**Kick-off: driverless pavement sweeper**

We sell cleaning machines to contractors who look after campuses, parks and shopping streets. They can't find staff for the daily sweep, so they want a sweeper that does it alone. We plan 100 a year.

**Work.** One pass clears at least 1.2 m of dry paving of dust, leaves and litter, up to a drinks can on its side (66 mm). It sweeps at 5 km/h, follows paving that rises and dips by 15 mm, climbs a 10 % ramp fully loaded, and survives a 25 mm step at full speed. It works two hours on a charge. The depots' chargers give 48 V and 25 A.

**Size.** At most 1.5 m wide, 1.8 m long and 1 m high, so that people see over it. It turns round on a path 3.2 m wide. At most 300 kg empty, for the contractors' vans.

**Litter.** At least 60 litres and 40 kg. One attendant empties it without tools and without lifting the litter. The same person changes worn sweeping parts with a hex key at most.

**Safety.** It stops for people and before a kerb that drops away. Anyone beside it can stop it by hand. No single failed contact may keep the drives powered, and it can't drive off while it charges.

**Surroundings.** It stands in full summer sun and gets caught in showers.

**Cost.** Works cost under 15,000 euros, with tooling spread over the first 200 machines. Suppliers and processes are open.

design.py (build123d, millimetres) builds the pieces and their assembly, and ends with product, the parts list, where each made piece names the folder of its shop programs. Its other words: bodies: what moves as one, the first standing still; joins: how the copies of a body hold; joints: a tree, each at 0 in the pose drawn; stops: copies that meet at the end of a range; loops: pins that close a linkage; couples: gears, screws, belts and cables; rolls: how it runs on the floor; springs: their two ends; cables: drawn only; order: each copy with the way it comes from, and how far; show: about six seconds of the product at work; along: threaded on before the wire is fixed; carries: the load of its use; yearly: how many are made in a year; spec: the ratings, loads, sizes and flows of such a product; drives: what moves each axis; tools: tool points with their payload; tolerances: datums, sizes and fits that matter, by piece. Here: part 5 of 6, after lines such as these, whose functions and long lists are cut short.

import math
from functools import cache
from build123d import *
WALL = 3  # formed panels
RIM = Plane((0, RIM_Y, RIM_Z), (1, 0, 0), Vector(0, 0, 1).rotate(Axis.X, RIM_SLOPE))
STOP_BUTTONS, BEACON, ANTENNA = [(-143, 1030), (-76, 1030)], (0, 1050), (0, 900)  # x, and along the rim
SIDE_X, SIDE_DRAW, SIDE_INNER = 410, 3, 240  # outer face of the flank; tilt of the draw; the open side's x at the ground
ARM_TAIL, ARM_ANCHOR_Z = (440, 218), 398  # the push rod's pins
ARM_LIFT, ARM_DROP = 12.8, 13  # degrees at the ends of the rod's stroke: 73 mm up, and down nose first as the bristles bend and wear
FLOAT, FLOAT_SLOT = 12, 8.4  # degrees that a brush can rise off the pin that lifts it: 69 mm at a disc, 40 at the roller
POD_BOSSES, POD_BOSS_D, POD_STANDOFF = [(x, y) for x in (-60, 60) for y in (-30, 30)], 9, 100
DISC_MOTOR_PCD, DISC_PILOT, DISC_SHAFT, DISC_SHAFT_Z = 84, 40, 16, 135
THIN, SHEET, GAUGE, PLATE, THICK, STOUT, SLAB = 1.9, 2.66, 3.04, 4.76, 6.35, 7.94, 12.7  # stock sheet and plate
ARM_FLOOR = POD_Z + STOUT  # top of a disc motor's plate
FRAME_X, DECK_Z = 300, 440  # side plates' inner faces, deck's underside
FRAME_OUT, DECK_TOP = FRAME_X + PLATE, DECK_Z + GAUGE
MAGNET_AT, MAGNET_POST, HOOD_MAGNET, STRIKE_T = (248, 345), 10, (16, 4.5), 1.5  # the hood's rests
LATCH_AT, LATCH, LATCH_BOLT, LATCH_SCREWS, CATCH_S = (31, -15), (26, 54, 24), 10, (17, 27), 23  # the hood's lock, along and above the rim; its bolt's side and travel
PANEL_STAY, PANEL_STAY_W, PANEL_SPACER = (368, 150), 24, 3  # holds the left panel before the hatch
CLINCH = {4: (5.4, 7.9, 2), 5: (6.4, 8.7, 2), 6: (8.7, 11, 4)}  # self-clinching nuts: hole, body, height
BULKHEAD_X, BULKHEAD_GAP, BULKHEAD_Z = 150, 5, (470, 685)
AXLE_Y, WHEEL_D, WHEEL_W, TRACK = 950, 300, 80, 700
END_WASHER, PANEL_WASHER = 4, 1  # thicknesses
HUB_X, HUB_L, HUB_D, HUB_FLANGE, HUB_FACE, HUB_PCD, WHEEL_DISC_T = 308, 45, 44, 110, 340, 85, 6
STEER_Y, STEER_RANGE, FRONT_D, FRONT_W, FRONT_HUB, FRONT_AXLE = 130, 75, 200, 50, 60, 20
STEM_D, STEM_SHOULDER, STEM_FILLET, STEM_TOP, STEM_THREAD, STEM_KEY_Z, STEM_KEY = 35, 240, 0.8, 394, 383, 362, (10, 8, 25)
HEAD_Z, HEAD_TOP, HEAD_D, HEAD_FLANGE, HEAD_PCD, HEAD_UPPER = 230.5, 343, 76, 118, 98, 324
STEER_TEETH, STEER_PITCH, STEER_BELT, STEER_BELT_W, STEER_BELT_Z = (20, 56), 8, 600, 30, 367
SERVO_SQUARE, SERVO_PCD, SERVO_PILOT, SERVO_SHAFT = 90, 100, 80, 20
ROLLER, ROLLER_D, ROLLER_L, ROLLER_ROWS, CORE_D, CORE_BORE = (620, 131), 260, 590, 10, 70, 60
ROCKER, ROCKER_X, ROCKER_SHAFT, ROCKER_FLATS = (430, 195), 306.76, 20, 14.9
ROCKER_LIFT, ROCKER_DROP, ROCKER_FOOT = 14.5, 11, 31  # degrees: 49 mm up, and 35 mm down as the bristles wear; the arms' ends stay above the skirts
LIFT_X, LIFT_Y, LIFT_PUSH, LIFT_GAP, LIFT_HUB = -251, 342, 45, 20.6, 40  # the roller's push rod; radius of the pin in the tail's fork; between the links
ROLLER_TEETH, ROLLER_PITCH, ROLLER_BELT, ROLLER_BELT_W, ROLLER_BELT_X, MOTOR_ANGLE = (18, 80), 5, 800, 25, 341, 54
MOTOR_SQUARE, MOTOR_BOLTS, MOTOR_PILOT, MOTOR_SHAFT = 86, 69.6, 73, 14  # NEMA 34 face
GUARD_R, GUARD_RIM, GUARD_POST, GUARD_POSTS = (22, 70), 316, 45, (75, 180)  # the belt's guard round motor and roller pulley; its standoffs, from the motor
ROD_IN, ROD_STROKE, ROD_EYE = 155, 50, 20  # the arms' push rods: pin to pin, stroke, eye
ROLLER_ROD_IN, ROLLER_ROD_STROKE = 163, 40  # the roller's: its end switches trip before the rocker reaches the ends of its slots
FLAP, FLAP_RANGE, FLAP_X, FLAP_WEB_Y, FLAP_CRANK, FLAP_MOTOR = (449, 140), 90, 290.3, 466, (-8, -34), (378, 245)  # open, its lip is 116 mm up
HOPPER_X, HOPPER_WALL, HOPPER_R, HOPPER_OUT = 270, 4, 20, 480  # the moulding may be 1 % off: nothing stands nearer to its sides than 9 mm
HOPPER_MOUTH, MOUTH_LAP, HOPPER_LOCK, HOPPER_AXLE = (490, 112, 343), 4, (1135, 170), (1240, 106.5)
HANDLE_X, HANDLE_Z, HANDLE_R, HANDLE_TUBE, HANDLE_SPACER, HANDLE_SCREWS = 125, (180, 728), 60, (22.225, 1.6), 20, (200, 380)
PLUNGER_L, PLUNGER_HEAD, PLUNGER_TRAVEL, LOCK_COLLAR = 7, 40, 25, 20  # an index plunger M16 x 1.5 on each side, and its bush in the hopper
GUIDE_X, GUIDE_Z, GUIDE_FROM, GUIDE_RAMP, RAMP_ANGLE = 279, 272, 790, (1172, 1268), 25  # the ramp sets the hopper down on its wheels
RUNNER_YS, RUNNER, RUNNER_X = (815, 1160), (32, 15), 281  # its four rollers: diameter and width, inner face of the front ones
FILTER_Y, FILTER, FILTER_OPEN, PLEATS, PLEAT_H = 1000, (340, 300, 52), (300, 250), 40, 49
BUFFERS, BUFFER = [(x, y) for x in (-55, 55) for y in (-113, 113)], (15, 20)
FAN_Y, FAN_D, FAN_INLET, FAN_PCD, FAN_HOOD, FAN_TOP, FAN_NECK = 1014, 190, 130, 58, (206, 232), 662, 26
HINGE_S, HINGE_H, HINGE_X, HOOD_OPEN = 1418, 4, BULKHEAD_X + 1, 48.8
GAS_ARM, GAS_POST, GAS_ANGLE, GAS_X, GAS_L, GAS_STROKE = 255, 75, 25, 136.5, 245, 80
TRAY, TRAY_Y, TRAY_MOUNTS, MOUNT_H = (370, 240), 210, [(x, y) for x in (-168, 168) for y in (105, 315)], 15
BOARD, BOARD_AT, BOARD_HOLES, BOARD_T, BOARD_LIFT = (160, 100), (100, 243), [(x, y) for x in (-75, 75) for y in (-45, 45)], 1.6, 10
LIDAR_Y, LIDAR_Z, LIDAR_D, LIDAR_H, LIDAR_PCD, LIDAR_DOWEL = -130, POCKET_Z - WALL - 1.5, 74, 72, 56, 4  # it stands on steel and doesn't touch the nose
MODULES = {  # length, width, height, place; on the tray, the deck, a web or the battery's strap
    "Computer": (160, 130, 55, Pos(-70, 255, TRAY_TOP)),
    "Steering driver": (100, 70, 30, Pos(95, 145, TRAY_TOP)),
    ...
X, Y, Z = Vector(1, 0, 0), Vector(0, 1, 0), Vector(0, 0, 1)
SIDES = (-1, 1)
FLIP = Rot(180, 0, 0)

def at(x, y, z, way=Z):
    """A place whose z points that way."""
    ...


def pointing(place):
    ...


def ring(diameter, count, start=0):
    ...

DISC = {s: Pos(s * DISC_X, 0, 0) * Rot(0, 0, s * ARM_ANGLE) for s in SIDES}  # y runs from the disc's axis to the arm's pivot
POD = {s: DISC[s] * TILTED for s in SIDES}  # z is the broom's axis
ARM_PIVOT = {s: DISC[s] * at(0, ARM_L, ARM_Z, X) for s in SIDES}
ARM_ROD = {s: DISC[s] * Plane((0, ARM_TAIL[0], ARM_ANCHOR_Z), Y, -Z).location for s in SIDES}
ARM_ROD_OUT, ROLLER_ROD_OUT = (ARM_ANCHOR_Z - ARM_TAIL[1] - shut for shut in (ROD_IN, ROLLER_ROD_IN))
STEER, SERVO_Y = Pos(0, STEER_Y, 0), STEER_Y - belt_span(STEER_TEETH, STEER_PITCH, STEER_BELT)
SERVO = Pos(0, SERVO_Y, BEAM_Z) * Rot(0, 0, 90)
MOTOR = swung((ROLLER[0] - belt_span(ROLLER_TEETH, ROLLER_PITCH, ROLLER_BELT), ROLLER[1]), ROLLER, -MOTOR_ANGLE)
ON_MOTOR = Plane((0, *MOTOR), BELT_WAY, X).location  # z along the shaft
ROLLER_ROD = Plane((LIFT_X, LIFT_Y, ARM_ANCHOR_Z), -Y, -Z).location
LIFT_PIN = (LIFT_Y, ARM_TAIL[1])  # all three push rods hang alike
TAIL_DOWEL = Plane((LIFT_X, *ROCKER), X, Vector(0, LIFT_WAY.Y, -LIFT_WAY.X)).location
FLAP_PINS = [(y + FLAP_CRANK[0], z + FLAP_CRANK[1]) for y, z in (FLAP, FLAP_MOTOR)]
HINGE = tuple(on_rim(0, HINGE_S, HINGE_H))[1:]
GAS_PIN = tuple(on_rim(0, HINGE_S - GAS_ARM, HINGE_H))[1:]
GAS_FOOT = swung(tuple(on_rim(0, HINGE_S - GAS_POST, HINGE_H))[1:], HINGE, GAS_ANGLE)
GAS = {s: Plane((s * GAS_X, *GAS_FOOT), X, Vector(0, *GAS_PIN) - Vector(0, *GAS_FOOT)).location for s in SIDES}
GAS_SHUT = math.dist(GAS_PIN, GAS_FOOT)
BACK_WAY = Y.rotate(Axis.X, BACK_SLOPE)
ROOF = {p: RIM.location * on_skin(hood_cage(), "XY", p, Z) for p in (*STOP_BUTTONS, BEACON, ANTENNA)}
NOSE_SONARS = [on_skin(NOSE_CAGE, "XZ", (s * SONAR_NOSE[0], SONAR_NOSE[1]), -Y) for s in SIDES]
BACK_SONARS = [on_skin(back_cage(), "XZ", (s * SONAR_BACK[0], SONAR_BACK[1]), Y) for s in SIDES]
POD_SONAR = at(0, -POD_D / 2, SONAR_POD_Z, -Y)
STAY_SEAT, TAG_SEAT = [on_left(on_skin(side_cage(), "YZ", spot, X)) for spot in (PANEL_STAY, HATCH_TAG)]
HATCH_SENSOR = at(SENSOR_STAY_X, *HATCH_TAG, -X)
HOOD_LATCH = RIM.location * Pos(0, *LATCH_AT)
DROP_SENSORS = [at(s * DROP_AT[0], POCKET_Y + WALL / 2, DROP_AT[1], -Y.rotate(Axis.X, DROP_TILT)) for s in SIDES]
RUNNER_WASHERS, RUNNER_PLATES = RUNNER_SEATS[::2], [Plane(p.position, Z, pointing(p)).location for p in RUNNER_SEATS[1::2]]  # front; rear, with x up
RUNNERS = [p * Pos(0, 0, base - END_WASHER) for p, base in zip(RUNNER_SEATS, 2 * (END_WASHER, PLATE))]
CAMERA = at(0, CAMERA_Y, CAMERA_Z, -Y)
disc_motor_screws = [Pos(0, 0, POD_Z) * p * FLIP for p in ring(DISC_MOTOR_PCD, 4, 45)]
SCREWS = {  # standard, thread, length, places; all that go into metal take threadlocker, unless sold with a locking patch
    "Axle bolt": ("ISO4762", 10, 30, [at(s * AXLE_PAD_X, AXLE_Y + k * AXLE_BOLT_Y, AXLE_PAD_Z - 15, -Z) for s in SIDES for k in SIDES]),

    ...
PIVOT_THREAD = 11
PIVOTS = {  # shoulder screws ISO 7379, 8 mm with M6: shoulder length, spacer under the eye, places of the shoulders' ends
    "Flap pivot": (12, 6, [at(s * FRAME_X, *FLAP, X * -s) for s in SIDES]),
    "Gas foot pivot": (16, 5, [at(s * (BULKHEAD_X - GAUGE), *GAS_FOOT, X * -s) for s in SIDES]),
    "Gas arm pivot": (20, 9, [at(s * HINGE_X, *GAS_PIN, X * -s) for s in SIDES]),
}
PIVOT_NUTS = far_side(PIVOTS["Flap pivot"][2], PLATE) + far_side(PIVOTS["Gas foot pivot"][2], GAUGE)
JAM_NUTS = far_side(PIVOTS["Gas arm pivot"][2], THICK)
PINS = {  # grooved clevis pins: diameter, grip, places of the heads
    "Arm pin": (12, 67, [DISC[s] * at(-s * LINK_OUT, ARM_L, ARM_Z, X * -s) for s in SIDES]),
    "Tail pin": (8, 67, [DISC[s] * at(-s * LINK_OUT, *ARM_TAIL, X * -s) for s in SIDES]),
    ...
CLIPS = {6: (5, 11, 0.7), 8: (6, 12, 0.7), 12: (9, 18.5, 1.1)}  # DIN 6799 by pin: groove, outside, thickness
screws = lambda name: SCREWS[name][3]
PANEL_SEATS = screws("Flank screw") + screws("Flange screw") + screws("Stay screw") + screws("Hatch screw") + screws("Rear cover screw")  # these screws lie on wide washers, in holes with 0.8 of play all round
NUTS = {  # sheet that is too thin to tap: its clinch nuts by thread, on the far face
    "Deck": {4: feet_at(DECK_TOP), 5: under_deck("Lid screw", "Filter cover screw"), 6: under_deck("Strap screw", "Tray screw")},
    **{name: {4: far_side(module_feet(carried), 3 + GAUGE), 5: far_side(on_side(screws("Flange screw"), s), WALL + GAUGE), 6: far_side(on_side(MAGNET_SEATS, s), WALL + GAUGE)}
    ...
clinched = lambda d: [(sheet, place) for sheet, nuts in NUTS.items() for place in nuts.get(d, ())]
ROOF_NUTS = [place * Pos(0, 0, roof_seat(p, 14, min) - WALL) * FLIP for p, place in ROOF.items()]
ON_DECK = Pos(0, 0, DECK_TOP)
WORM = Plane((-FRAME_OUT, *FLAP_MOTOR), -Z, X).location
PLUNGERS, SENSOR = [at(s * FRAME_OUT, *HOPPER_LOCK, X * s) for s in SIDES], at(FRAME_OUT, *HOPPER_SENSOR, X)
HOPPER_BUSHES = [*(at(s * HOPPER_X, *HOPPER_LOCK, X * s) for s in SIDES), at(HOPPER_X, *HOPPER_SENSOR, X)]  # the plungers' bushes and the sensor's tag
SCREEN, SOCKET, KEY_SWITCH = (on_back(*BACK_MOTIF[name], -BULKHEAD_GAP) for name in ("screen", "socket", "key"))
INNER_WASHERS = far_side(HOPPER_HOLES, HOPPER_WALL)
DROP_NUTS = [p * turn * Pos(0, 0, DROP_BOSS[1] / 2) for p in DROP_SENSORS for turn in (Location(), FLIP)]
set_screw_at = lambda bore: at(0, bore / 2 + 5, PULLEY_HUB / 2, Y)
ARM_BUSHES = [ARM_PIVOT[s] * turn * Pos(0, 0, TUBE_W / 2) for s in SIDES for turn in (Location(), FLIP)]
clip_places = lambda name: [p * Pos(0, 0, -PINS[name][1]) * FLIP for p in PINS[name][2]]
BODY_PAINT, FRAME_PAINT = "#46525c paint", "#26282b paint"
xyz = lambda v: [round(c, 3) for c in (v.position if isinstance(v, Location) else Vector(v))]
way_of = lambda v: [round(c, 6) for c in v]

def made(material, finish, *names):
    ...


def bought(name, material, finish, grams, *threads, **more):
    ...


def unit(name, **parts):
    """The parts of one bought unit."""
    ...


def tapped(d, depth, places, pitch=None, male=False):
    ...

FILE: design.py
stud = lambda d, length, pitch=None, z=0: tapped(d, length, [Pos(0, 0, z)], pitch, True)
bore = lambda d, depth, z, pitch=None: tapped(d, depth, [Pos(0, 0, z)], pitch)
under = lambda places, wall, frame=Location(): [frame.inverse() * p * Pos(0, 0, -wall) for p in places]
steel = lambda name, grams, *threads: bought(name, "steel", "zinc steel", grams, *threads)
spacer = lambda inside, outside, length: bought(f"spacer sleeve {inside} x {outside} x {length}", "aluminium", "aluminium", round((outside**2 - inside**2) * length * 0.0021, 1))
grommet = lambda panel: bought(f"rubber grommet for a 24 mm hole, {round(panel)} mm panel", "rubber", "black rubber", 3, flexible=True)
pinion = lambda teeth, pitch, belt, shaft, material, grams: bought(f"timing pulley HTD {pitch}M, {teeth} teeth, {belt} mm belt, bore {shaft}, keyway", material, material, grams, tapped(5, 5, [set_screw_at(shaft)]))

PIECES = {
    **made("ABS", BODY_PAINT, "Hood", "Nose", "Left side panel", "Right side panel", "Rear cover", "Pod cover", "Hatch"),
    **made("PC", "#14181e plastic", "Visor"),
    **made("PC", "#18a8f0 plastic", "Left light strip", "Right light strip"),
    **made("ABS", "black plastic", "Hood liner"),
    **made("PA12", "black plastic", "Lidar pocket", "Left nose pad", "Right nose pad", "Chin pad", "Board cover"),
    **made("aluminium 6063-T6", "polished aluminium", "Edging", "Tail edging"),
    **made("aluminium 6061-T6", "aluminium", "Hood bow", "Hinge arm", "Disc hub", "Roller hub", "Bearing housing", "Hood catch", "Magnet holder"),
    **made("aluminium 5052-H32", "aluminium", "Tray", "Steering lid", "Shaker frame", "Camera bracket"),
    **made("HDPE", "#a9bc8e plastic", "Brush plate"),
    **made("HDPE", "#2e3236 plastic", "Hopper"),
    **made("rubber", "black rubber", "Cross skirt", "Flap skirt", "Side skirt"),
    **made("mild steel S235", FRAME_PAINT, "Deck", "Left side plate", "Right side plate", "Nose carrier", "Cross tube", "Pivot beam", "Pivot post", "Anchor", "Lidar bracket",
           "Chamber roof", "Chamber back", "Axle pad", "Left hopper guide", "Right hopper guide", "Left web", "Right web", "Bulkhead", "Filter cover", "Fan hood", "Battery strap",
           "Beam end", "Mouth plate", "Panel stay", "Sensor stay", "Battery stop", "Roller door", "Belt guard", "Exhaust duct", "Spring lug", "Hopper handle"),
    **made("structural steel S355", FRAME_PAINT, "Brush arm", "Motor plate", "Steering beam"),
    **made("mild steel S235", "zinc steel", "Fork crown", "Fork blade", "Left rocker arm", "Right rocker arm", "Flap carrier", "Flap crank", "Flap link", "Cross strap", "Side strap",
           "Wheel hub", "Steering head", "Door tab", "Arm link", "Roller link", "Rocker tail", "Runner plate"),
    **made("structural steel S355", "zinc steel", "Stem"),
    **made("stainless steel 303", "stainless steel", "Rocker shaft", "Roller shaft", "Idler shaft", "Hopper axle"),
    **{name: {"bought": f"{standard} {'' if standard == 'TAPPING' else 'M'}{d}x{length}"} for name, (standard, d, length, _) in SCREWS.items()},
    **{name: {"bought": f"ISO4762 M8x{SCREWS[name][2]} with locking patch"} for name in ("Hub screw", "Disc hub screw", "Roller end screw", "Rocker screw", "Wheel bolt")},
    **{name: steel(f"knurled thumb screw M5 x {SCREWS[name][2]}, with collar, head 20 x 11.5", 15, stud(5, SCREWS[name][2])) for name in ("Door thumb screw", "Hatch screw", "Filter cover screw")},
    "Rocker knob": bought("star knob 40, M8x20 stud, DIN 6336", "PA6 on steel", "black plastic", 28, stud(8, 20)),
    **{name: bought(f"shoulder screw 8 x {shoulder}, M6, ISO 7379, 12.9", "alloy steel 12.9", "blackened steel", 7 + 0.4 * shoulder, stud(6, PIVOT_THREAD - 2.6, z=-2.6))
       for name, (shoulder, *_) in PIVOTS.items()},
    **{f"Clinch nut M{d}": {"bought": f"CLINCH M{d}"} for d in CLINCH},
    **{name: steel(f"grooved clevis pin {d} x {grip}", round(0.0062 * d * d * (grip + d), 1)) for name, (d, grip, _) in PINS.items()},
    **{piece: spacer(8.2, 13, PIVOTS[name][1]) for piece, name in (("Flap pivot spacer", "Flap pivot"), ("Gas foot spacer", "Gas foot pivot"), ("Gas arm spacer", "Gas arm pivot"))},
    **{name: {"bought": f"DIN6799 {CLIPS[d][0]}"} for name, d in (("Link clip", 6), ("Pin clip", 8), ("Arm clip", 12))},
    "Front axle tube": steel("castor axle tube 20 x 12.2 x 62", 95),
    "Front axle nut": {"bought": "ISO7040 M12"},
    "Tail spacer": spacer(8.2, 13, 16),
    "Rear cover spacer": spacer(5.3, 12, BULKHEAD_GAP),
    "Lift spacer": spacer(8.2, 13, 3.5),
    "Stay spacer": spacer(5.3, 9, PANEL_SPACER),
    "Handle spacer": spacer(8.4, 20, HANDLE_SPACER),
    "Bearing spacer": steel("ground spacer ring 20 x 28 x 3", 7),
    "Roller pin": bought("coiled spring pin ISO8750 8 x 70", "spring steel", "blackened steel", 18),
    "Tail dowel": bought("coiled spring pin ISO8750 6 x 40", "spring steel", "blackened steel", 6),
    "Lidar dowel": {"bought": "ISO2338 4x8"},
    "Diamond pin": bought("diamond locating pin, head 3.9 x 5, press-fit shank 4 x 3", "stainless steel", "stainless steel", 0.6),
    "Arm spring": bought("tension spring 2.5 x 22, 23 coils, full loops, free length 96, 2.3 N/mm, 35 N wound in", "spring steel", "zinc steel", 60),
    "Filter post": steel("male-female hexagon standoff M5 x 52", 22, stud(5, 5), bore(5, 10, FILTER[2])),
    "Shaker buffer": bought("rubber buffer mount 15 x 20 M4, two tapped holes, 40 Shore", "rubber on steel", "black rubber", 9, tapped(4, 6, [Pos(0, 0, BUFFER[1]), FLIP])),
    "Terminal boot": bought("insulating boot for a 20 mm battery terminal", "rubber", "black rubber", 5, flexible=True),
    "Hood bond": bought("elastic polyurethane adhesive with primer, as for windscreens", "polyurethane rubber", "black rubber", 230, flexible=True),
    "Hood seal": bought("self-adhesive soft foam sealing profile, L 7.5 x 9", "foam", "black rubber", 35),
    "Duct seal": bought("self-adhesive soft foam sealing strip 10 x 8, with a sliding skin", "foam", "black rubber", 3),
    "Large washer": steel("heavy washer M8, 24 x 4", 12),
    "Panel washer": steel("large washer ISO7093 M5, 15 x 1", 1.2),
    "Pivot nut": {"bought": "ISO4032 M6"},
    "Jam nut": {"bought": "ISO4035 M6"},
    "Lock nut": {"bought": "ISO4035 M16x1.5"},
    "Handle nut": {"bought": "ISO7040 M8"},
    "Set screw": {"bought": "ISO4026 M5x5"},
    "Crank screw": {"bought": "ISO4026 M4x6"},
    "Magnet": {"bought": "MAGNET 6x3"},
    "Roof nut": steel("hex lock nut M22x1.5, 26 across flats", 6, bore(22, 4, 4, 1.5)),
    "Socket nut": steel("hex lock nut M24x1.5, 30 across flats", 9, bore(24, 4, 4, 1.5)),
    "Sensor nut": steel("hex lock nut M18x1, 24 across flats", 7, bore(18, 4, 4, 1)),
    "Stem nut": steel("slotted lock nut KM7, M35x1.5, self-locking", 53, bore(STEM_D, 8, 8, 1.5)),
    "Stem key": steel("parallel key DIN6885 A 10 x 8 x 25", 14),
    "Roller key": steel("parallel key DIN6885 A 6 x 6 x 18", 5),
    "Flank standoff": steel("male-female hexagon standoff M5 x 102", 44, stud(5, 5), bore(5, 10, SIDE_X - WALL - FRAME_OUT)),
    "Guard standoff": steel("male-female hexagon standoff M5 x 45", 19, stud(5, 6), bore(5, 10, GUARD_POST)),
    "Magnet post": steel("male-female hexagon standoff M6 x 10 + 10", 7, stud(6, 10), bore(6, 7, MAGNET_POST)),
    "Pod insert": {"bought": "INSERT M4x8"},
    "Pod standoff": steel(f"male-female hexagon standoff M4 x {POD_STANDOFF}", 30, stud(4, 6), bore(4, 8, POD_STANDOFF)),
    "Board standoff": bought("male-female hexagon standoff M3 x 10 + 6", "brass", "brass", 2, stud(3, 6), bore(3, 6, BOARD_LIFT)),
    "Hood magnet": bought("flat pot magnet 16 x 4.5, M6 stud, 75 N", "neodymium in a steel pot", "zinc steel", 8, stud(6, 6)),
    "Hood strike": steel("strike disc for magnets 16 x 1.5", 2.4),
    "Battery pad": bought("self-adhesive cellular rubber strip 20 x 10", "foam", "black rubber", 4),
    "Edge trim": bought("push-on edge trim for 3 mm sheet", "rubber", "black rubber", 6, flexible=True),
    "Stem seal": bought("rotary shaft seal 45 x 62 x 8, type AS, nbr", "rubber", "black rubber", 24),
    "Hopper bush": steel("locating bush for an index plunger, M16x1.5, bore 10, with 20 mm collar", 70, stud(16, 14, 1.5)),
    "Hopper tag": bought("coded RFID actuator for a safety switch, M16x1.5 stud", "PBT", "yellow plastic", 16, stud(16, 14, 1.5)),
    "Tray mount": bought("rubber buffer mount 20 x 15 M6, stud and tapped hole", "rubber on steel", "black rubber", 18, stud(6, 10), bore(6, 8, MOUNT_H)),
    "Deck grommet": grommet(GAUGE),
    "Lid grommet": bought("blind rubber grommet for a 24 mm hole, 3 mm panel, pierced for its lead", "rubber", "black rubber", 4, flexible=True),
    "Axle grommet": grommet(PLATE),
    "Shaker grommet": grommet(THIN),
    "Arm bush": bought("flanged composite bush 12 x 14 x 7, flange 20", "steel with bronze and PTFE lining", "tin-plated steel", 3.4),
    "Rocker bush": bought("flanged composite bush 20 x 23 x 11.5, flange 30", "steel with bronze and PTFE lining", "tin-plated steel", 13),
    "Roller bearing inner ring": {"bought": "BEARING 6004 2RS"},
    "Roller bearing outer ring": {"bought": "BEARING 6004 2RS"},
    **unit("taper roller bearing 32007, 35 x 62 x 18", Steering_bearing_cup=("bearing steel 100Cr6", "ground steel", 75), Steering_bearing_cone=("bearing steel 100Cr6", "ground steel", 150)),
    "Servo pulley": pinion(STEER_TEETH[0], STEER_PITCH, STEER_BELT_W, SERVO_SHAFT, "steel", 420),
    "Motor pulley": pinion(ROLLER_TEETH[0], ROLLER_PITCH, ROLLER_BELT_W, MOTOR_SHAFT, "steel", 100),
    "Stem pulley": bought("timing pulley HTD 8M, 56 teeth, 30 mm belt, bore 35, keyway", "aluminium 6061", "aluminium", 680),
    "Roller pulley": bought("timing pulley HTD 5M, 80 teeth, 25 mm belt, bore 20, keyway", "aluminium 6061", "aluminium", 430),
    "Steering belt": bought("timing belt HTD 8M, 30 wide, endless, 600 long", "rubber", "black rubber", 105, flexible=True),
    "Roller belt": bought("timing belt HTD 5M, 25 wide, endless, 800 long", "rubber", "black rubber", 68, flexible=True),
    **unit("rubber-tyred castor wheel 200 x 50, hub 60 long on a 20 mm roller bearing, 205 kg", Front_wheel=("PA6", "grey plastic", 440), Front_tyre=("rubber", "black rubber", 750)),
    **unit("solid rubber drive wheel 300 x 80, four bolts on 85, 300 kg", Rear_rim=("steel", "grey paint", 2800), Rear_tyre=("rubber", "black rubber", 2700)),
    **unit("rubber-tyred bin wheel 125 x 32, plain bore 12.7, 80 kg", Hopper_wheel=("PA6", "grey plastic", 75), Hopper_tyre=("rubber", "black rubber", 185)),
    **unit("stud roller 32 x 15 on a sealed ball bearing, M8 stud, 600 N", Runner_stud=("steel", "zinc steel", 26, stud(8, 24, z=END_WASHER)), Runner=("POM", "white plastic", 18)),
    "Axle cap": steel("push-on axle cap 1/2 inch, domed", 3),
    "Tube plug": bought("ribbed end plug for 7/8 inch tube", "LDPE", "black plastic", 3),
    **unit("transaxle gear motor 48 V 800 W, 28:1 with differential, encoder and spring brake with hand release", Transaxle=("aluminium and steel", "black paint", 17500),
           Half_shaft=("steel", "steel", 750, tapped(8, 20, [Pos(0, 0, HUB_X + HUB_L - 1)]))),
    **unit("brushless gear motor 24 V 90 W, 140 rpm, 6 N m", Disc_motor=("aluminium and steel", "black paint", 2400, tapped(6, 12, under(disc_motor_screws, STOUT))),
           Disc_motor_shaft=("steel", "steel", 130, tapped(8, 20, [at(0, 0, DISC_SHAFT_Z, -Z)]))),
    **unit("servo motor 48 V 200 W with encoder and 40:1 planetary gearbox, size 80, 100 N m", Servo=("aluminium and steel", "black paint", 4100, tapped(6, 12, ring(SERVO_PCD, 4, 45))), Servo_shaft=("steel", "steel", 190)),
    **unit("brushless motor NEMA 34, 48 V 700 W, 3000 rpm, with Hall sensors", Roller_motor=("aluminium and steel", "black paint", 4000, tapped(6, 12, under(screws("Motor screw"), THICK, at(ROCKER_X, *MOTOR, X)))),
           Roller_motor_shaft=("steel", "steel", 115)),
    **unit("electric linear actuator 24 V, 750 N, 10 mm/s, stroke 50, self-locking, end switches", Push_rod_case=("aluminium and zinc", "aluminium", 680), Push_rod=("stainless steel", "chrome", 190)),
    **unit(f"electric linear actuator 24 V, 750 N, 10 mm/s, stroke {ROLLER_ROD_STROKE}, {ROLLER_ROD_IN} between pins, self-locking, end switches", Roller_push_rod_case=("aluminium and zinc", "aluminium", 680),
           Roller_push_rod=("stainless steel", "chrome", 200)),
    **unit("sealed worm gear motor 24 V 15 W, 10 rpm, 3.5 N m, 8 mm shaft with flat, end switches", Flap_motor=("zinc alloy", "zinc alloy", 390, tapped(4, 6, under(screws("Flap motor screw"), PLATE, WORM))), Flap_motor_shaft=("steel", "steel", 18)),
    **unit("external-rotor fan motor 24 V 145 W with 190 mm backward-curved wheel and driver", Fan_motor=("aluminium and steel", "black paint", 750, tapped(4, 8, ring(FAN_PCD, 4, 45))), Fan_wheel=("PA6-GF30", "black plastic", 450)),
    "Shaker motor": bought("vibration motor 24 V 15 W, enclosed", "aluminium and steel", "blue paint", 420),
    **unit("lid strut, gas-filled, 300 N, 245 between eyes, 80 travel, with end damping", Gas_spring_tube=("steel", "black paint", 98), Gas_spring_rod=("steel", "chrome", 68)),
    **unit("long-stroke index plunger M16x1.5, pin 8, travel 25, with rest position", Hopper_lock=("steel", "zinc steel", 60, stud(16, PLUNGER_L, 1.5)), Hopper_lock_pin=("steel with a PA6 knob", "black plastic", 48)),
    **unit("solenoid cabinet lock 12 V with sprung bolt, travel 10, two status contacts and release cord", Hood_lock=("steel", "zinc steel", 125), Hood_lock_bolt=("steel", "steel", 25)),
    "Broom": bought("side broom 500 mm, polypropylene bristles", "PP", "#1b1c20 plastic", 1300),
    "Roller brush": bought("main broom 590 x 260, ten rows of polypropylene bristles, core with driving slots", "PP", "#1b1c20 plastic", 3600),
    "Filter": bought("pleated polyester panel filter 340 x 300 x 48, 1 m2 of cloth, with a 6 mm foam gasket", "polyester in a polyurethane frame", "white plastic", 1030),
    "Hopper seal": bought("self-adhesive soft foam sealing strip 15 x 9, with a sliding skin", "foam", "black rubber", 10),
    "Mouth seal": bought("self-adhesive soft foam sealing strip 15 x 15", "foam", "black rubber", 15),
    **{name: bought("RFID safety switch M18x1, 12 V, 15 mm range", "brass and PBT", "nickel-plated brass", 55, stud(18, 50, 1, z=10)) for name in ("Hopper sensor", "Hatch sensor")},
    "Hatch tag": bought("coded RFID actuator for a safety switch, disc 16 x 5 to glue on", "PBT", "yellow plastic", 1.4),
    "Drop sensor": bought("laser range sensor M18x1, 12 V, 2 m, with a taught window and test input", "brass and PBT", "black plastic", 55, stud(18, 50, 1, z=16)),
    "Key switch": bought("sealed key switch M22, off, on, sprung reset", "zinc alloy", "black plastic", 60, stud(22, 14, 1.5)),
    "Precharge unit": bought("precharge unit 48 V, 22 ohm with relay and ready contact", "aluminium", "aluminium", 70),
    "Charge relay": bought("charge relay 60 V 40 A with 30 A fuse, pilot input and two auxiliary contacts, sealed", "PA6", "black plastic", 160),
    "Sensor hub": bought("sealed distributor for five sensor leads", "PA6", "yellow plastic", 60),
    "Battery": bought("LiFePO4 battery pack 48 V 75 Ah with protection board and thermistor", "steel case", "#2a4f8a paint", 38000),
    "Computer": bought("fanless navigation computer 12 V 30 W with satellite receiver and modem, IP65", "aluminium", "black paint", 1300),
    "Steering driver": bought("servo driver 48 V 15 A, CAN, IP65", "aluminium", "black paint", 260),
    "Brush driver": bought("two-channel brushless driver 24 V 2 x 10 A, CAN, IP65", "aluminium", "black paint", 260),
    "Inertial unit": bought("inertial measuring unit 12 V", "aluminium", "red paint", 35),
    "Converter 12 V": bought("DC-DC converter 48 V to 12 V 8 A, fused, IP65", "aluminium", "aluminium", 110),
    "Converter 24 V": bought("DC-DC converter 48 V to 24 V 25 A, fused, IP65", "aluminium", "aluminium", 520),

    "Traction driver": bought("traction controller 48 V 70 A with brake output, CAN, IP65", "aluminium", "aluminium", 850),
    "Roller driver": bought("brushless driver 48 V 16 A, twice that at peak, CAN, IP65", "aluminium", "black paint", 380),
    "Contactor": bought("sealed DC contactor 48 V 150 A, 12 V coil, mirror contact, covered terminals", "PA6", "black plastic", 350),
    "Fuse holder": bought("covered fuse holder with 80 A fuse", "PA6", "black plastic", 90),
    "Isolator": bought("battery isolator switch 48 V 200 A", "PA6", "red plastic", 190),
    "Safety relay": bought("sealed programmable two-channel safety relay 12 V, with reset, feedback and watchdog inputs", "PA6", "yellow plastic", 200),
    "Lidar": bought("safety scanning lidar 12 V 8 W, Ethernet and two protective field outputs, sealed", "aluminium and PC", "#0e0f12 plastic", 380, tapped(4, 8, [p * FLIP for p in ring(LIDAR_PCD, 4, 45)])),
    "Camera": bought("camera 5 V, USB, wide angle", "aluminium", "black paint", 55, tapped(4, 7, under(screws("Camera screw"), GAUGE, CAMERA))),
    "Sonar": bought("sealed ultrasonic sensor 5 V, two capsules", "ABS", "#dfe2e4 plastic", 22),
    "Steering encoder": bought("absolute magnetic angle sensor 5 V, 12 bit", "aluminium", "aluminium", 95, tapped(4, 7, under(screws("Encoder screw"), GAUGE, STEER * ON_DECK))),
    **unit("sealed emergency stop switch M22 with yellow collar and built-in contacts, 2 NC", Stop_button=("PA6", "yellow plastic", 45, stud(22, 14, 1.5)), Stop_button_head=("PA6", "red plastic", 14)),
    "Beacon": bought("flashing beacon 24 V 3 W, 60 mm, M22 stud", "PC", "#f2561d plastic", 80, stud(22, 18, 1.5)),
    "Antenna": bought("satellite and mobile antenna dome 160 mm, M22 stud", "ASA", "white plastic", 260, stud(22, 18, 1.5)),
    "Left LED tape": bought("self-adhesive LED tape 24 V 4 W, blue, 10 wide", "silicone", "white plastic", 9, flexible=True),
    "Right LED tape": bought("self-adhesive LED tape 24 V 4 W, blue, 10 wide", "silicone", "white plastic", 9, flexible=True),
    "Screen": bought("touch screen 4.3 inch 12 V, sealed front", "ABS and glass", "black plastic", 170, tapped(4, 7, under(screws("Screen screw"), GAUGE, SCREEN))),
    "Charging socket": bought("charging socket 60 V 25 A with cap, M24", "zinc alloy", "black plastic", 60, stud(24, 26, 1.5)),
    **made("FR4", "green", "Controller board"),
}

# ---------------------------------------------------------------- the product: bodies and joints
NAMES = {-1: "left", 1: "right"}
one = lambda *names: [f"{name}-1" for name in names]
some = lambda name, *numbers: [f"{name}-{k}" for k in numbers]


def every(*names):
    """All screws of a kind, or both copies of a pair."""
    return [f"{name}-{k + 1}" for name in names for k in range(len(screws(name)) if name in SCREWS else 2)]


def sided(side, *names):
    halves = [(copies[:len(copies) // 2], copies[len(copies) // 2:]) for copies in map(every, names)]
    return [copy for half in halves for copy in half[side > 0]]


def in_pod(side, name):
    return [copy.replace("Pod screw", name) for copy in sided(side, "Pod screw")]


def nuts_of(sheet):
    """Its clinch nuts, each with its place."""
    return [(f"Clinch nut M{d}-{k + 1}", place) for d in CLINCH for k, (owner, place) in enumerate(clinched(d)) if owner == sheet]


def nth(side, name, first):
    """The left or right one of two copies that follow each other."""
    return f"{name}-{first + (side > 0)}"


FRAME = (one("Deck", "Left side plate", "Right side plate", "Steering beam", "Cross tube", "Pivot beam"))
BODIES = {
    "frame": FRAME,
    "steering": one("Stem", "Fork crown", "Front axle", "Front axle tube", "Front axle nut", "Stem key", "Stem pulley", "Stem nut", "Magnet holder", "Magnet") + every("Fork blade", "Steering bearing cone"),
    "servo": one("Servo shaft", "Servo pulley", "Set screw"),
    "front wheel": one("Front wheel", "Front tyre"),
    "rocker": one("Rocker shaft", "Left rocker arm", "Right rocker arm", "Roller motor", "Roller belt", "Belt guard", "Rocker tail", "Tail dowel") + some("Large washer", 3, 4)
    + every("Rocker knob", "Rocker screw", "Bearing housing", "Housing screw", "Motor screw", "Guard standoff", "Guard screw") + some("Roller bearing outer ring", 1, 2, 3, 4),
    "roller lever": every("Roller link", "Lift pin", "Lift spacer") + some("Pin clip", 8, 9),
    "roller": one("Roller shaft", "Idler shaft", "Roller brush", "Roller key", "Roller pulley") + some("Large washer", 5, 6) + some("Roller bearing inner ring", 1, 2, 3, 4)
    + every("Roller hub", "Roller pin", "Roller end screw", "Bearing spacer"),
    "roller motor": one("Roller motor shaft", "Motor pulley") + some("Set screw", 2),
    "roller rod case": one("Roller push rod case"),
    "roller rod": one("Roller push rod"),
    "flap": one("Flap carrier", "Flap skirt", "Cross strap", "Lever pin", "Link clip") + every("Flap skirt screw") + [copy for copy, _ in nuts_of("Flap carrier")],
    "flap crank": one("Flap motor shaft", "Flap crank", "Crank screw", "Crank pin") + some("Link clip", 2),
    "flap link": one("Flap link"),
    "fan": one("Fan wheel"),
    "hood": one("Hood", "Hood liner", "Visor", "Left light strip", "Right light strip", "Left LED tape", "Right LED tape", "Edging", "Tail edging", "Hood bow", "Hood bond", "Hood seal", "Hood catch", "Beacon", "Antenna")
    + some("Roof nut", 1, 2, 3, 4) + every("Hinge arm", "Gas arm pivot", "Gas arm spacer", "Jam nut", "Hood strike", "Stop button", "Stop button head"),
    "hood lock": one("Hood lock bolt"),
    "hopper": one("Hopper", "Hopper axle", "Hopper handle", "Hopper tag") + every("Hopper bush", "Axle cap", "Tube plug", "Handle screw", "Runner plate", "Runner plate screw")
    + some("Lock nut", 1, 2, 3) + some("Large washer", *range(9, 21)) + some("Handle nut", *range(1, 11)) + some("Handle spacer", 1, 2, 3, 4) + some("Runner stud", 1, 2, 3, 4),
    **{f"runner {k}": some("Runner", k) for k in (1, 2, 3, 4)},
    "hopper lock": one("Hopper lock pin"),
    "right hopper lock": some("Hopper lock pin", 2),
}
for s, name in NAMES.items():
    BODIES |= {
        f"{name} arm": sided(s, "Brush arm", "Motor plate", "Pod cover", "Pod screw", "Disc motor", "Disc motor screw", "Arm spring")
        + some("Spring lug", 2 + s) + [nth(s, "Sonar", 5)] + in_pod(s, "Pod insert") + in_pod(s, "Pod standoff"),
        f"{name} lever": sided(s, "Arm pin", "Arm clip", "Tail pin", "Pin clip") + some("Arm link", 2 + s, 3 + s) + some("Tail spacer", 2 + s, 3 + s),
        f"{name} disc": sided(s, "Disc motor shaft", "Disc hub", "Disc hub screw", "Brush plate", "Broom", "Broom screw") + [nth(s, "Large washer", 7)],
        f"{name} rod case": sided(s, "Push rod case"),
        f"{name} rod": sided(s, "Push rod"),
        f"{name} wheel": sided(s, "Half shaft", "Wheel hub", "Hub screw", "Large washer", "Rear rim", "Rear tyre", "Wheel bolt"),
        f"{name} gas tube": sided(s, "Gas spring tube"),
        f"{name} gas rod": sided(s, "Gas spring rod"),
        f"{name} hopper wheel": sided(s, "Hopper wheel", "Hopper tyre"),
    }


def joint(name, on, moves, place, span=None, kind="hinge", **more):
    """It turns about, or slides along, the place's z."""
    return {"name": name, "type": kind, "on": on, "moves": moves, "at": xyz(place), "axis": way_of(pointing(place)), **({"range": span} if span else {}), **more}


def loop(first, second, place):
    return {"between": [first, second], "at": xyz(place), "axis": way_of(pointing(place))}


across = lambda point, x=0, way=1: at(x, *point, X * way)
HOPPER_LOCKS = ("hopper lock", "right hopper lock")
JOINTS = [
    joint("steering", "frame", "steering", STEER * Pos(0, 0, HEAD_UPPER), [-STEER_RANGE, STEER_RANGE]),
    joint("servo", "frame", "servo", SERVO),
    joint("front wheel", "steering", "front wheel", across((STEER_Y, FRONT_D / 2))),
    # A rod sets how low its brush may go; the brush lies on the ground, which moves it up and down in the float
    joint("roller lift", "frame", "roller lever", across(ROCKER, LIFT_X), [-ROCKER_DROP, ROCKER_LIFT]),
    joint("roller float", "roller lever", "rocker", across(ROCKER, LIFT_X), [0, FLOAT], holds_by="load"),
    joint("roller", "rocker", "roller", across(ROLLER, way=-1)),
    joint("roller motor", "rocker", "roller motor", across(MOTOR, ROCKER_X, -1)),
    joint("roller rod swing", "frame", "roller rod case", across((LIFT_Y, ARM_ANCHOR_Z), LIFT_X), [-5, 5]),
    joint("roller rod", "roller rod case", "roller rod", ROLLER_ROD, [-ROLLER_ROD_OUT, ROLLER_ROD_STROKE - ROLLER_ROD_OUT], "slide"),
    joint("flap", "frame", "flap", across(FLAP, way=-1), [0, FLAP_RANGE]),
    joint("flap crank", "frame", "flap crank", across(FLAP_MOTOR, -FRAME_X, -1)),
    joint("flap link", "flap crank", "flap link", across(FLAP_PINS[1], -FLAP_X)),
    joint("fan", "frame", "fan", at(0, FAN_Y, FAN_TOP - FAN_NECK - 20, -Z)),
    # The springs hold the hood open; shut, it rests on two magnets and is locked. The screen or the cord under the chin frees it, and a flat key in the seam lifts it
    joint("hood lock", "frame", "hood lock", HOOD_LATCH * at(0, 0, LATCH[2] / 2, Y), [0, LATCH_BOLT], "slide", holds_by=one("Hood lock", "Hood lock bolt")),
    joint("hood", "frame", "hood", across(HINGE, way=-1), [0, HOOD_OPEN], holds_by=["Gas spring tube-1", "Gas spring rod-1"], after={"hood lock": LATCH_BOLT}),
    *[joint(name, "frame", name, place, [0, PLUNGER_TRAVEL], "slide", holds_by=sided(s, "Hopper lock", "Hopper lock pin")) for s, name, place in zip(SIDES, HOPPER_LOCKS, PLUNGERS)],
    # The hopper rolls on its guides; its 44 mm down their ramps, first at the rear and then at the front, aren't in this straight joint
    joint("hopper", "frame", "hopper", at(0, FILTER_Y, GUIDE_Z, Y), [0, HOPPER_OUT], "slide", comes_out=True, after={name: PLUNGER_TRAVEL for name in HOPPER_LOCKS}),
    *[joint(f"runner {k + 1}", "hopper", f"runner {k + 1}", place * Pos(0, 0, RUNNER_X - HOPPER_X + RUNNER[1] / 2)) for k, place in enumerate(RUNNERS)],
]
LOOPS = [loop("roller rod", "roller lever", across(LIFT_PIN, LIFT_X)), loop("flap link", "flap", across(FLAP_PINS[0], -FLAP_X))]
STOPS = [{"joint": "roller float", "at": end, "between": ["Rocker tail-1", "Lift pin-2"]} for end in (0, FLOAT)]
DRIVES = [
    {"joint": "steering", "by": one("Servo", "Servo shaft"), "rated": 45, "peak": 90, "speed": 45},
    {"joint": "roller", "by": one("Roller motor", "Roller motor shaft"), "rated": 9.5, "peak": 20, "speed": 3600},
    {"joint": "roller lift", "by": one("Roller push rod case", "Roller push rod"), "rated": 65, "peak": 65, "speed": 6, "brake": True},
    {"joint": "flap", "by": one("Flap motor", "Flap motor shaft"), "rated": 3, "peak": 6, "speed": 50, "brake": True},
    {"joint": "fan", "by": one("Fan motor", "Fan wheel"), "rated": 0.5, "peak": 0.8, "speed": 15000},
]
for s, name in NAMES.items():
    JOINTS += [
        joint(f"{name} lift", "frame", f"{name} lever", ARM_PIVOT[s] * FLIP, [-ARM_DROP, ARM_LIFT]),
        joint(f"{name} float", f"{name} lever", f"{name} arm", ARM_PIVOT[s] * FLIP, [0, FLOAT], holds_by="load"),
        joint(f"{name} disc", f"{name} arm", f"{name} disc", POD[s] * at(0, 0, ARM_FLOOR, Z * -s)),
        joint(f"{name} rod swing", "frame", f"{name} rod case", ARM_ROD[s] * Rot(90, 0, 0), [-5, 5]),
        joint(f"{name} rod", f"{name} rod case", f"{name} rod", ARM_ROD[s], [-ARM_ROD_OUT, ROD_STROKE - ARM_ROD_OUT], "slide"),
        joint(f"{name} wheel", "frame", f"{name} wheel", across((AXLE_Y, WHEEL_D / 2), s * HUB_X)),
        joint(f"{name} gas swing", "frame", f"{name} gas tube", across(GAS_FOOT, s * GAS_X)),
        joint(f"{name} gas spring", f"{name} gas tube", f"{name} gas rod", GAS[s], [GAS_L - GAS_STROKE - GAS_SHUT, GAS_L - GAS_SHUT], "slide"),
        joint(f"{name} hopper wheel", "hopper", f"{name} hopper wheel", across(HOPPER_AXLE, s * (HOPPER_X + 20))),
    ]
    LOOPS += [loop(f"{name} rod", f"{name} lever", DISC[s] * across(ARM_TAIL)), loop(f"{name} gas rod", "hood", across(GAS_PIN, s * GAS_X))]
    STOPS += [{"joint": f"{name} float", "at": end, "between": sided(s, "Brush arm", "Tail pin")} for end in (0, FLOAT)]
    DRIVES += [
        {"joint": f"{name} disc", "by": sided(s, "Disc motor", "Disc motor shaft"), "rated": 6, "peak": 12, "speed": 840},
        {"joint": f"{name} lift", "by": sided(s, "Push rod case", "Push rod"), "rated": 80, "peak": 80, "speed": 5, "brake": True},
        # One motor turns both wheels through the differential; each is listed with half its torque
        {"joint": f"{name} wheel", "by": one("Transaxle") + sided(s, "Half shaft"), "rated": 32, "peak": 80, "speed": 640, "brake": True},
    ]

joined = lambda how, base, copies: [[copy, base, how] for copy in copies]
JOINS = [
    *joined("weld", "Deck-1", one("Left side plate", "Right side plate", "Steering beam", "Cross tube", "Mouth plate", "Left web", "Right web", "Bulkhead") + every("Pivot post") + some("Anchor", 1, 2, 3)),
    *joined("weld", "Deck-1", some("Battery stop", *range(1, 11))),
    *joined("weld", "Mouth plate-1", one("Chamber back", "Chamber roof")),
    *joined("weld", "Bulkhead-1", one("Exhaust duct")),
    *joined("weld", "Left side plate-1", one("Panel stay", "Sensor stay")),
    *[j for s in SIDES for j in joined("weld", nth(s, "Brush arm", 1), sided(s, "Motor plate") + some("Spring lug", 2 + s))],
    *[[f"Spring lug-{3 + s}", nth(s, "Pivot post", 1), "weld"] for s in SIDES],
    *joined("press", "Tail dowel-1", one("Rocker tail", "Rocker shaft")),
    *[j for s, shaft in zip(SIDES, one("Idler shaft", "Roller shaft")) for j in joined("press", nth(s, "Roller pin", 1), [shaft, nth(s, "Roller hub", 1)])],
    *[j for s, shaft in zip(SIDES, one("Idler shaft", "Roller shaft")) for j in joined("press", shaft, some("Roller bearing inner ring", 2 + s, 3 + s))],
    *joined("press", "Lidar bracket-1", one("Lidar dowel", "Diamond pin")),
    *joined("press", "Battery-1", every("Terminal boot")),
    *[[copy, f"{sheet}-1", "press"] for sheet in NUTS for copy, _ in nuts_of(sheet)],
    *[[nth(s, "Edge trim", 1), f"{NAMES[s].title()} web-1", "clamp"] for s in SIDES],
    *joined("weld", "Steering beam-1", one("Pivot beam", "Cross tube", "Lidar bracket", "Nose carrier", "Beam end")),
    *joined("weld", "Pivot beam-1", every("Pivot post")),
    *[j for s in SIDES for j in joined("weld", f"{NAMES[s].title()} side plate-1", one("Cross tube", "Chamber roof", "Chamber back", "Mouth plate", f"{NAMES[s].title()} hopper guide") + sided(s, "Axle pad"))],
    *[j for s in SIDES for j in joined("press", f"{NAMES[s].title()} side plate-1", sided(s, "Rocker bush"))],
    *[j for s in SIDES for j in joined("press", nth(s, "Pivot post", 1), some("Arm bush", 2 + s, 3 + s))],
    *joined("weld", "Fork crown-1", one("Stem") + every("Fork blade")),
    *joined("press", "Steering head-1", every("Steering bearing cup") + one("Stem seal")),
    *joined("glue", "Magnet holder-1", one("Stem", "Magnet")),
    *[j for s in SIDES for j in joined("press", nth(s, "Bearing housing", 1), some("Roller bearing outer ring", 2 + s, 3 + s))],
    *joined("press", "Hopper axle-1", every("Axle cap")),  # each cap bites on with a ring of spring teeth, drawn as a tight bore
    *joined("press", "Hopper handle-1", every("Tube plug")),
    *joined("glue", "Deck-1", one("Hopper seal")),
    *joined("glue", "Mouth plate-1", one("Mouth seal")),
    *joined("glue", "Battery strap-1", every("Battery pad")),
    *joined("glue", "Fan hood-1", one("Duct seal")),
    *joined("glue", "Edging-1", every("Hood strike") + one("Hood seal")),
    *joined("weld", "Edging-1", one("Tail edging", "Hood bow", "Hood catch") + every("Hinge arm")),
    *joined("weld", "Hood bow-1", every("Hinge arm")),
    *joined("glue", "Hood bond-1", one("Edging", "Tail edging", "Hood")),
    *joined("glue", "Hood liner-1", one("Hood", "Visor", "Left light strip", "Right light strip")),
    *[[f"{side} LED tape-1", f"{side} light strip-1", "glue"] for side in ("Left", "Right")],
    # The sonars are bedded in silicone, and are pushed out to be changed
    *joined("glue", "Nose-1", one("Lidar pocket", "Left nose pad", "Right nose pad", "Chin pad") + every("Sonar")),
    *joined("glue", "Rear cover-1", some("Sonar", 3, 4)),
    *joined("glue", "Hatch-1", one("Hatch tag")),
    *[[nth(s, "Sonar", 5), nth(s, "Pod cover", 1), "glue"] for s in SIDES],
    *[j for s in SIDES for j in joined("press", nth(s, "Pod cover", 1), in_pod(s, "Pod insert"))],  # knurled, and melted in
]


# ---------------------------------------------------------------- the product: order of assembly
def put(copies, way=None, travel=300):
    return [{"put": copies, **({"from": way_of(way), "travel": travel} if way is not None else {})}]


def led(copies, *moves):
    return [{"put": copies, "path": [xyz(move) for move in moves]}]


def singly(copies, way, travel=300):
    return [step for copy in copies for step in put([copy], way, travel)]


def along(copies, places, travel=60):
    """Each copy comes along its place's z; those that share a direction go in one step."""
    ways = {}
    for copy, place in zip(copies, places):
        ways.setdefault(tuple(round(c, 5) for c in pointing(place)), []).append(copy)
    return [step for way, group in ways.items() for step in put(group, way, travel)]


def driven(name, side=0):
    pairs = [(copy, p) for copy, p in zip(every(name), screws(name)) if not side or copy in sided(side, name)]
    return along(*zip(*pairs), SCREWS[name][2] + 30)


def pinned(name, k, clip):
    """The pin with this index, and its clip."""
    return put([f"{name}-{k + 1}"], pointing(PINS[name][2][k]), PINS[name][1] + 20) + put([clip], -clip_places(name)[k].x_axis.direction, 25)


def group(name, *steps):
    return [{"group": name, "steps": [step for part in steps for step in part]}]


pivoted = lambda name: along([f"{name}-{k + 1}" for k in range(len(PIVOTS[name][2]))], PIVOTS[name][2], PIVOTS[name][0] + 20)
wound = lambda name: [{"put": one(name), "in_place": "wound"}]  # an endless belt is slipped over its pulleys, then tensioned in the motor's slots
with_nuts = lambda sheet, *more: group(sheet, put(one(sheet)), along(*zip(*nuts_of(sheet)), 10), *more)
from_behind = lambda copies, places: along(copies, [p * FLIP for p in places], 30)
through_mouth = lambda copies, *moves: [step for copy in copies for step in led([copy], *moves, -Y * 520)]
ORDER = [
    # the welded frame
    put(one("Deck")), along(*zip(*nuts_of("Deck")), 10), put(some("Battery stop", *range(1, 11)), Z, 30), put(one("Left side plate", "Right side plate"), -Z), with_nuts("Panel stay"), put(["@Panel stay"], -X, 30), put(one("Sensor stay"), -X, 30),
    put(one("Cross tube"), -Z, 500), put(one("Steering beam"), -Z, 500), put(one("Pivot beam", "Beam end"), -Z, 450), put(every("Pivot post") + some("Anchor", 1, 2, 3), -Z, 500),
    *[put(some("Spring lug", 3 + s), -DISC[s].y_axis.direction, 30) for s in SIDES],
    with_nuts("Lidar bracket"), put(["@Lidar bracket"], -Y), put(one("Nose carrier"), -Z, 400), put(one("Chamber roof"), -Z, 500), put(one("Mouth plate"), -Z, 500), with_nuts("Chamber back"), put(["@Chamber back"], -Z),
    *[put(sided(s, "Axle pad") + one(f"{NAMES[s].title()} hopper guide"), X * -s, 30) for s in SIDES],
    *[with_nuts(sheet) + put([f"@{sheet}"], Z) for sheet in ("Left web", "Right web", "Bulkhead")], put(one("Exhaust duct"), -Y, 200), put(every("Edge trim"), Z, 12),
    along(some("Arm bush", 1, 2, 3, 4), ARM_BUSHES, 30),
    put(some("Deck grommet", 1, 2, 3), Z, 30), put(one("Axle grommet"), -X, 30), led(one("Hopper seal"), -Z * 30, Y * 500), put(one("Mouth seal"), Y, 560),
    # traction
    put(one("Transaxle") + every("Half shaft"), -Z), driven("Axle bolt"),
    *[singly(sided(s, "Wheel hub", "Large washer", "Hub screw"), X * s, 80) + put(sided(s, "Rear rim", "Rear tyre"), X * s, 120) for s in SIDES], driven("Wheel bolt"),
    # steering
    group("head", put(one("Steering head")), put(sided(-1, "Steering bearing cup", "Steering bearing cone"), -Z, 40), put(sided(1, "Steering bearing cup", "Steering bearing cone"), Z, 40),
          put(one("Stem seal"), -Z, 20)),
    put(["@head"], -Z, 400), driven("Head screw"),
    group("front wheel", put(one("Front wheel", "Front tyre")), put(one("Front axle tube"), X, 80)),
    group("fork", put(one("Fork crown")), singly(one("Stem", "Magnet holder", "Magnet"), Z, 60), put(every("Fork blade"), -Z), put(["@front wheel"], -Z), driven("Front axle"), put(one("Front axle nut"), -X, 30)),
    put(["@fork"], -Z, 400), led(one("Stem key"), X * 12, Z * 150), singly(one("Stem pulley", "Stem nut"), Z, 150),
    group("servo", put(one("Servo", "Servo shaft")), put(one("Servo pulley"), Z, 50), put(one("Set screw"), SERVO.y_axis.direction, 20)), put(["@servo"], -Z, 400), driven("Servo screw"), wound("Steering belt"),
    group("lid", put(one("Steering lid")), put(one("Lid grommet"), Z, 30), put(one("Steering encoder"), -Z, 40), driven("Encoder screw")), put(["@lid"], Z, 120), driven("Lid screw"),
    # flap
    put(one("Flap motor", "Flap motor shaft"), -X, 60), driven("Flap motor screw"),
    with_nuts("Flap carrier", singly(one("Flap skirt", "Cross strap"), Y, 30), driven("Flap skirt screw"), put(one("Flap link"), X, 20), pinned("Lever pin", 0, "Link clip-1")),
    put(one("Flap crank"), X, 30), put(one("Crank screw"), Y, 20),
    led(["@Flap carrier"], X * 1.5, -Z * 300), put(every("Flap pivot spacer"), -Y, 150), pivoted("Flap pivot"), along(some("Pivot nut", 1, 2), PIVOT_NUTS[:2], 30), pinned("Crank pin", 0, "Link clip-2"),
    singly(["Cross skirt-1", "Cross strap-2"], -Z, 150), driven("Rear skirt screw"),
    # roller
    put(one("Roller push rod case", "Roller push rod"), -Z, 450), pinned("Anchor pin", 2, "Pin clip-7"),
    group("fork and links", put(one("Rocker tail")), *[put(sided(s, "Lift spacer"), X * s, 20) + put(sided(s, "Roller link"), X * s, 20) for s in SIDES], pinned("Lift pin", 1, "Pin clip-9")),
    put(["@fork and links"], -Z, 250), pinned("Lift pin", 0, "Pin clip-8"), put(one("Rocker shaft"), X, 700), *[put(sided(s, "Rocker bush"), X * s, 30) for s in SIDES],
    put(one("Tail dowel"), -pointing(TAIL_DOWEL), 250),
    *[group(f"{NAMES[s]} bearing", put(sided(s, "Bearing housing")), put([f"Roller bearing {ring} ring-{2 + s}" for ring in ("outer", "inner")], X * -s, 30), put(sided(s, "Bearing spacer"), X * s, 30),
            put([f"Roller bearing {ring} ring-{3 + s}" for ring in ("outer", "inner")], X * s, 30))
      + group(f"{NAMES[s]} spindle", put(one(shaft)), put(sided(s, "Roller hub"), X * -s, 60), put(sided(s, "Roller pin"), Z, 80)) for s, shaft in zip(SIDES, ("Idler shaft", "Roller shaft"))],
    group("drive arm", put(one("Right rocker arm")), put(one("Roller motor", "Roller motor shaft"), -X, 80), driven("Motor screw"), put(one("Motor pulley"), X, 60), put(some("Set screw", 2), ON_MOTOR.y_axis.direction, 20),
          put(["@right bearing"], X, 40), driven("Housing screw", 1)),
    put(["@drive arm"], X), put(some("Large washer", 4), X, 30), driven("Rocker screw"), put(["@right spindle"], -X, 750),
    put(one("Roller key"), Y, 20), singly(["Roller pulley-1", "Large washer-6", "Roller end screw-2"], X, 80), wound("Roller belt"),
    put(every("Guard standoff"), X, 60), put(one("Belt guard"), X, 80), driven("Guard screw"),
    put(one("Roller brush"), -X, 700), put(["@left spindle"], -X, 100), put(one("Roller door"), -X, 80), put(one("Door tab"), -X, 20), driven("Door screw"),
    *[singly(sided(s, "Side skirt", "Side strap"), -Z, 100) for s in SIDES], driven("Side skirt screw"), driven("Door thumb screw"),
    group("idler arm", put(one("Left rocker arm")), put(["@left bearing"], -X, 40), driven("Housing screw", -1)), put(["@idler arm"], -X, 60),
    put(some("Large washer", 3, 5), -X, 30), driven("Rocker knob"), driven("Roller end screw", -1),
    # brush arms
    *[put(sided(s, "Push rod case", "Push rod"), -Z, 450) + pinned("Anchor pin", s > 0, nth(s, "Pin clip", 5))
      + group(f"{NAMES[s]} arm", put(sided(s, "Motor plate")), singly(sided(s, "Brush arm") + some("Spring lug", 2 + s), Z, 100), put(sided(s, "Disc motor", "Disc motor shaft"), pointing(POD[s]), 80), driven("Disc motor screw", s),
              singly(sided(s, "Disc hub") + [nth(s, "Large washer", 7)], -pointing(POD[s]), 60), driven("Disc hub screw", s))
      + put([f"@{NAMES[s]} arm"], -Z) + put(some("Arm link", 2 + s, 3 + s), -Z, 100) + pinned("Arm pin", s > 0, nth(s, "Arm clip", 1))
      + put(some("Tail spacer", 2 + s, 3 + s), DISC[s].y_axis.direction, 30) + pinned("Tail pin", s > 0, nth(s, "Pin clip", 1)) + put(sided(s, "Arm spring"), Z, 60)
      + group(f"{NAMES[s]} pod", put(sided(s, "Pod cover")), put(in_pod(s, "Pod insert"), -pointing(POD[s]), 130), from_behind([nth(s, "Sonar", 5)], [POD[s] * POD_SONAR]),
              put(in_pod(s, "Pod standoff"), -pointing(POD[s]), 130))
      + put([f"@{NAMES[s]} pod"], pointing(POD[s]), 130) + driven("Pod screw", s) for s in SIDES],
    # tail
    put(one("Screen", "Charging socket", "Key switch"), BACK_WAY, 60), driven("Screen screw"), put(["Socket nut-1", "Roof nut-5"], -BACK_WAY, 50),
    *[put(sided(s, "Hopper lock", "Hopper lock pin"), X * s, 60) for s in SIDES], put(one("Hopper sensor"), X, 60), along(every("Sensor nut"), [SENSOR, SENSOR * FLIP], 45),
    put(one("Hatch sensor"), -X, 60), along(some("Sensor nut", 7, 8), [HATCH_SENSOR, HATCH_SENSOR * FLIP], 45),
    # electrics
    put(some("Tray mount", 1, 2, 3, 4), Z, 40), with_nuts("Tray"), put(["@Tray"], Z), driven("Tray screw"), put(some("Board standoff", 1, 2, 3, 4), Z, 40), singly(one("Controller board", "Board cover"), Z), driven("Board screw"),
    put(one("Battery"), Z), put(every("Terminal boot"), Z, 30), with_nuts("Battery strap", put(every("Battery pad"), -Z)), put(["@Battery strap"], Z), driven("Strap screw"),
    put([name if "-" in name else f"{name}-1" for name in MODULES], Z), driven("Module screw"),
    group("camera", put(one("Camera bracket")), put(one("Camera"), -Y, 30), driven("Camera screw")), put(["@camera"], Z, 100), driven("Camera bracket screw"),
    put(one("Hood lock", "Hood lock bolt"), RIM.z_dir, 60), driven("Latch screw"),
    # filter and fan go in after the electrics, as they do in service
    put(some("Filter post", 1, 2, 3, 4), Z, 40), led(one("Filter"), Z * 75, -Y * 40, Z * 300),
    with_nuts("Shaker frame", put(one("Shaker motor"), -Z, 80), driven("Shaker screw"), put(some("Shaker buffer", 1, 2, 3, 4), Z, 30), driven("Shaker frame screw")),
    group("fan", put(one("Fan hood")), put(one("Fan motor", "Fan wheel"), -Z, 100), driven("Fan screw"), put(one("Duct seal"), Y, 20)),
    with_nuts("Filter cover", put(["@Shaker frame"], -Z, 100), driven("Buffer screw"), put(one("Shaker grommet"), Z, 30), put(["@fan"], Z, 100), driven("Fan hood screw")),
    led(["@Filter cover"], Z * 95, -Y * 130, Z * 400), driven("Filter cover screw"),
    # shell
    along(some("Flank standoff", *range(1, 7)), screws("Flank screw") + screws("Hatch screw"), 40), put(one("Stay spacer"), pointing(STAY_SEAT), 20),
    *[led(one(f"{NAMES[s].title()} side panel"), X * s * 8, Z * 700) for s in SIDES], group("hatch", put(one("Hatch")), put(one("Hatch tag"), X, 20)), put(["@hatch"], -X, 40),
    along(some("Panel washer", *range(1, 16)), PANEL_SEATS, 20), driven("Flank screw"), driven("Stay screw"), driven("Hatch screw"), driven("Flange screw"),
    put(every("Magnet post"), RIM.z_dir, 40), put(every("Hood magnet"), RIM.z_dir, 40),
    group("nose", put(one("Nose")), put(one("Lidar pocket"), Y, 200), put(one("Left nose pad", "Right nose pad", "Chin pad"), Y, 200), from_behind(every("Sonar"), NOSE_SONARS),
          from_behind(every("Drop sensor"), DROP_SENSORS), along(some("Sensor nut", 3, 4, 5, 6), DROP_NUTS, 30)),
    put(["@nose"], -Y, 400), driven("Nose screw"), driven("Chin screw"), led(one("Lidar dowel", "Diamond pin"), Z * 40, -Y * 150), led(one("Lidar"), Z * 32, -Y * 150), driven("Lidar screw"),
    group("rear cover", put(one("Rear cover")), from_behind(some("Sonar", 3, 4), BACK_SONARS)),
    put(some("Rear cover spacer", 1, 2, 3, 4), BACK_WAY, 30), put(["@rear cover"], Y), put(some("Panel washer", *range(16, 20)), BACK_WAY, 20), driven("Rear cover screw"),
    group("hood frame", put(one("Edging")), put(one("Tail edging"), RIM.y_dir, 60), singly(one("Hood bow"), -RIM.z_dir, 60), put(every("Hinge arm") + one("Hood catch"), -RIM.z_dir, 60),
          put(every("Hood strike") + one("Hood seal"), -RIM.z_dir, 60)),
    [{"put": ["@hood frame"], "from": way_of(RIM.z_dir), "travel": 300, "aside": {"Hood lock bolt-1": xyz(RIM.y_dir * LATCH_BOLT)}}],
    *[pinned("Hinge pin", s > 0, nth(s, "Pin clip", 3)) + led(sided(s, "Gas foot spacer", "Gas arm spacer"), X * -s * 40, -Y * 60, Z * 200)
      + led(sided(s, "Gas spring tube", "Gas spring rod"), X * -s * 40, -Y * 60, Z * 200) for s in SIDES],
    pivoted("Gas foot pivot"), along(some("Pivot nut", 3, 4), PIVOT_NUTS[2:], 20), pivoted("Gas arm pivot"), along(every("Jam nut"), JAM_NUTS, 10),
    group("hood", put(one("Hood")), put(one("Hood liner"), -RIM.z_dir), put(one("Visor", "Left light strip", "Right light strip"), RIM.z_dir, 120), put(one("Left LED tape", "Right LED tape"), -RIM.z_dir),
          *[put(sided(s, "Stop button", "Stop button head"), pointing(ROOF[p]), 60) for s, p in zip(SIDES, STOP_BUTTONS)], along(one("Beacon", "Antenna"), [ROOF[BEACON], ROOF[ANTENNA]]),
          along(some("Roof nut", 1, 2, 3, 4), ROOF_NUTS)),
    [{"put": one("Hood bond"), "in_place": "poured"}], put(["@hood"], RIM.z_dir, 400),
    # brooms and hopper
    *[singly(sided(s, "Brush plate", "Broom"), -pointing(POD[s]), 150) for s in SIDES], driven("Broom screw"),
    group("hopper", put(one("Hopper")), put(one("Hopper axle"), X, 700), *[put(sided(s, "Hopper wheel", "Hopper tyre"), X * s, 60) + put(sided(s, "Axle cap"), X * s, 20) for s in SIDES],
          put(some("Handle spacer", 1, 2, 3, 4), Y, 30), put(one("Hopper handle"), Y, 30), driven("Handle screw"), put(every("Tube plug"), -Z, 20),
          along(some("Large washer", 19, 20), RUNNER_WASHERS, 20), along(every("Runner plate"), RUNNER_PLATES, 20), driven("Runner plate screw"),
          *[put(some("Runner stud", k + 1) + some("Runner", k + 1), pointing(place), 40) for k, place in enumerate(RUNNERS)],
          along(every("Hopper bush") + one("Hopper tag"), HOPPER_BUSHES, 30),
          *[through_mouth([f"Large washer-{9 + k}", f"Handle nut-{1 + k}"], pointing(place) * 100, Z * (HOPPER_MOUTH[2] - place.position.Z)) for k, place in enumerate(INNER_WASHERS)],
          *[through_mouth(sided(s, "Lock nut"), X * -s * 200, Z * 170) for s in SIDES], through_mouth(["Lock nut-3"], -X * 100)),
    [{"put": ["@hopper"], "from": [0, 1, 0], "travel": 560, "aside": {nth(s, "Hopper lock pin", 1): [s * PLUNGER_TRAVEL, 0, 0] for s in SIDES}}],
]
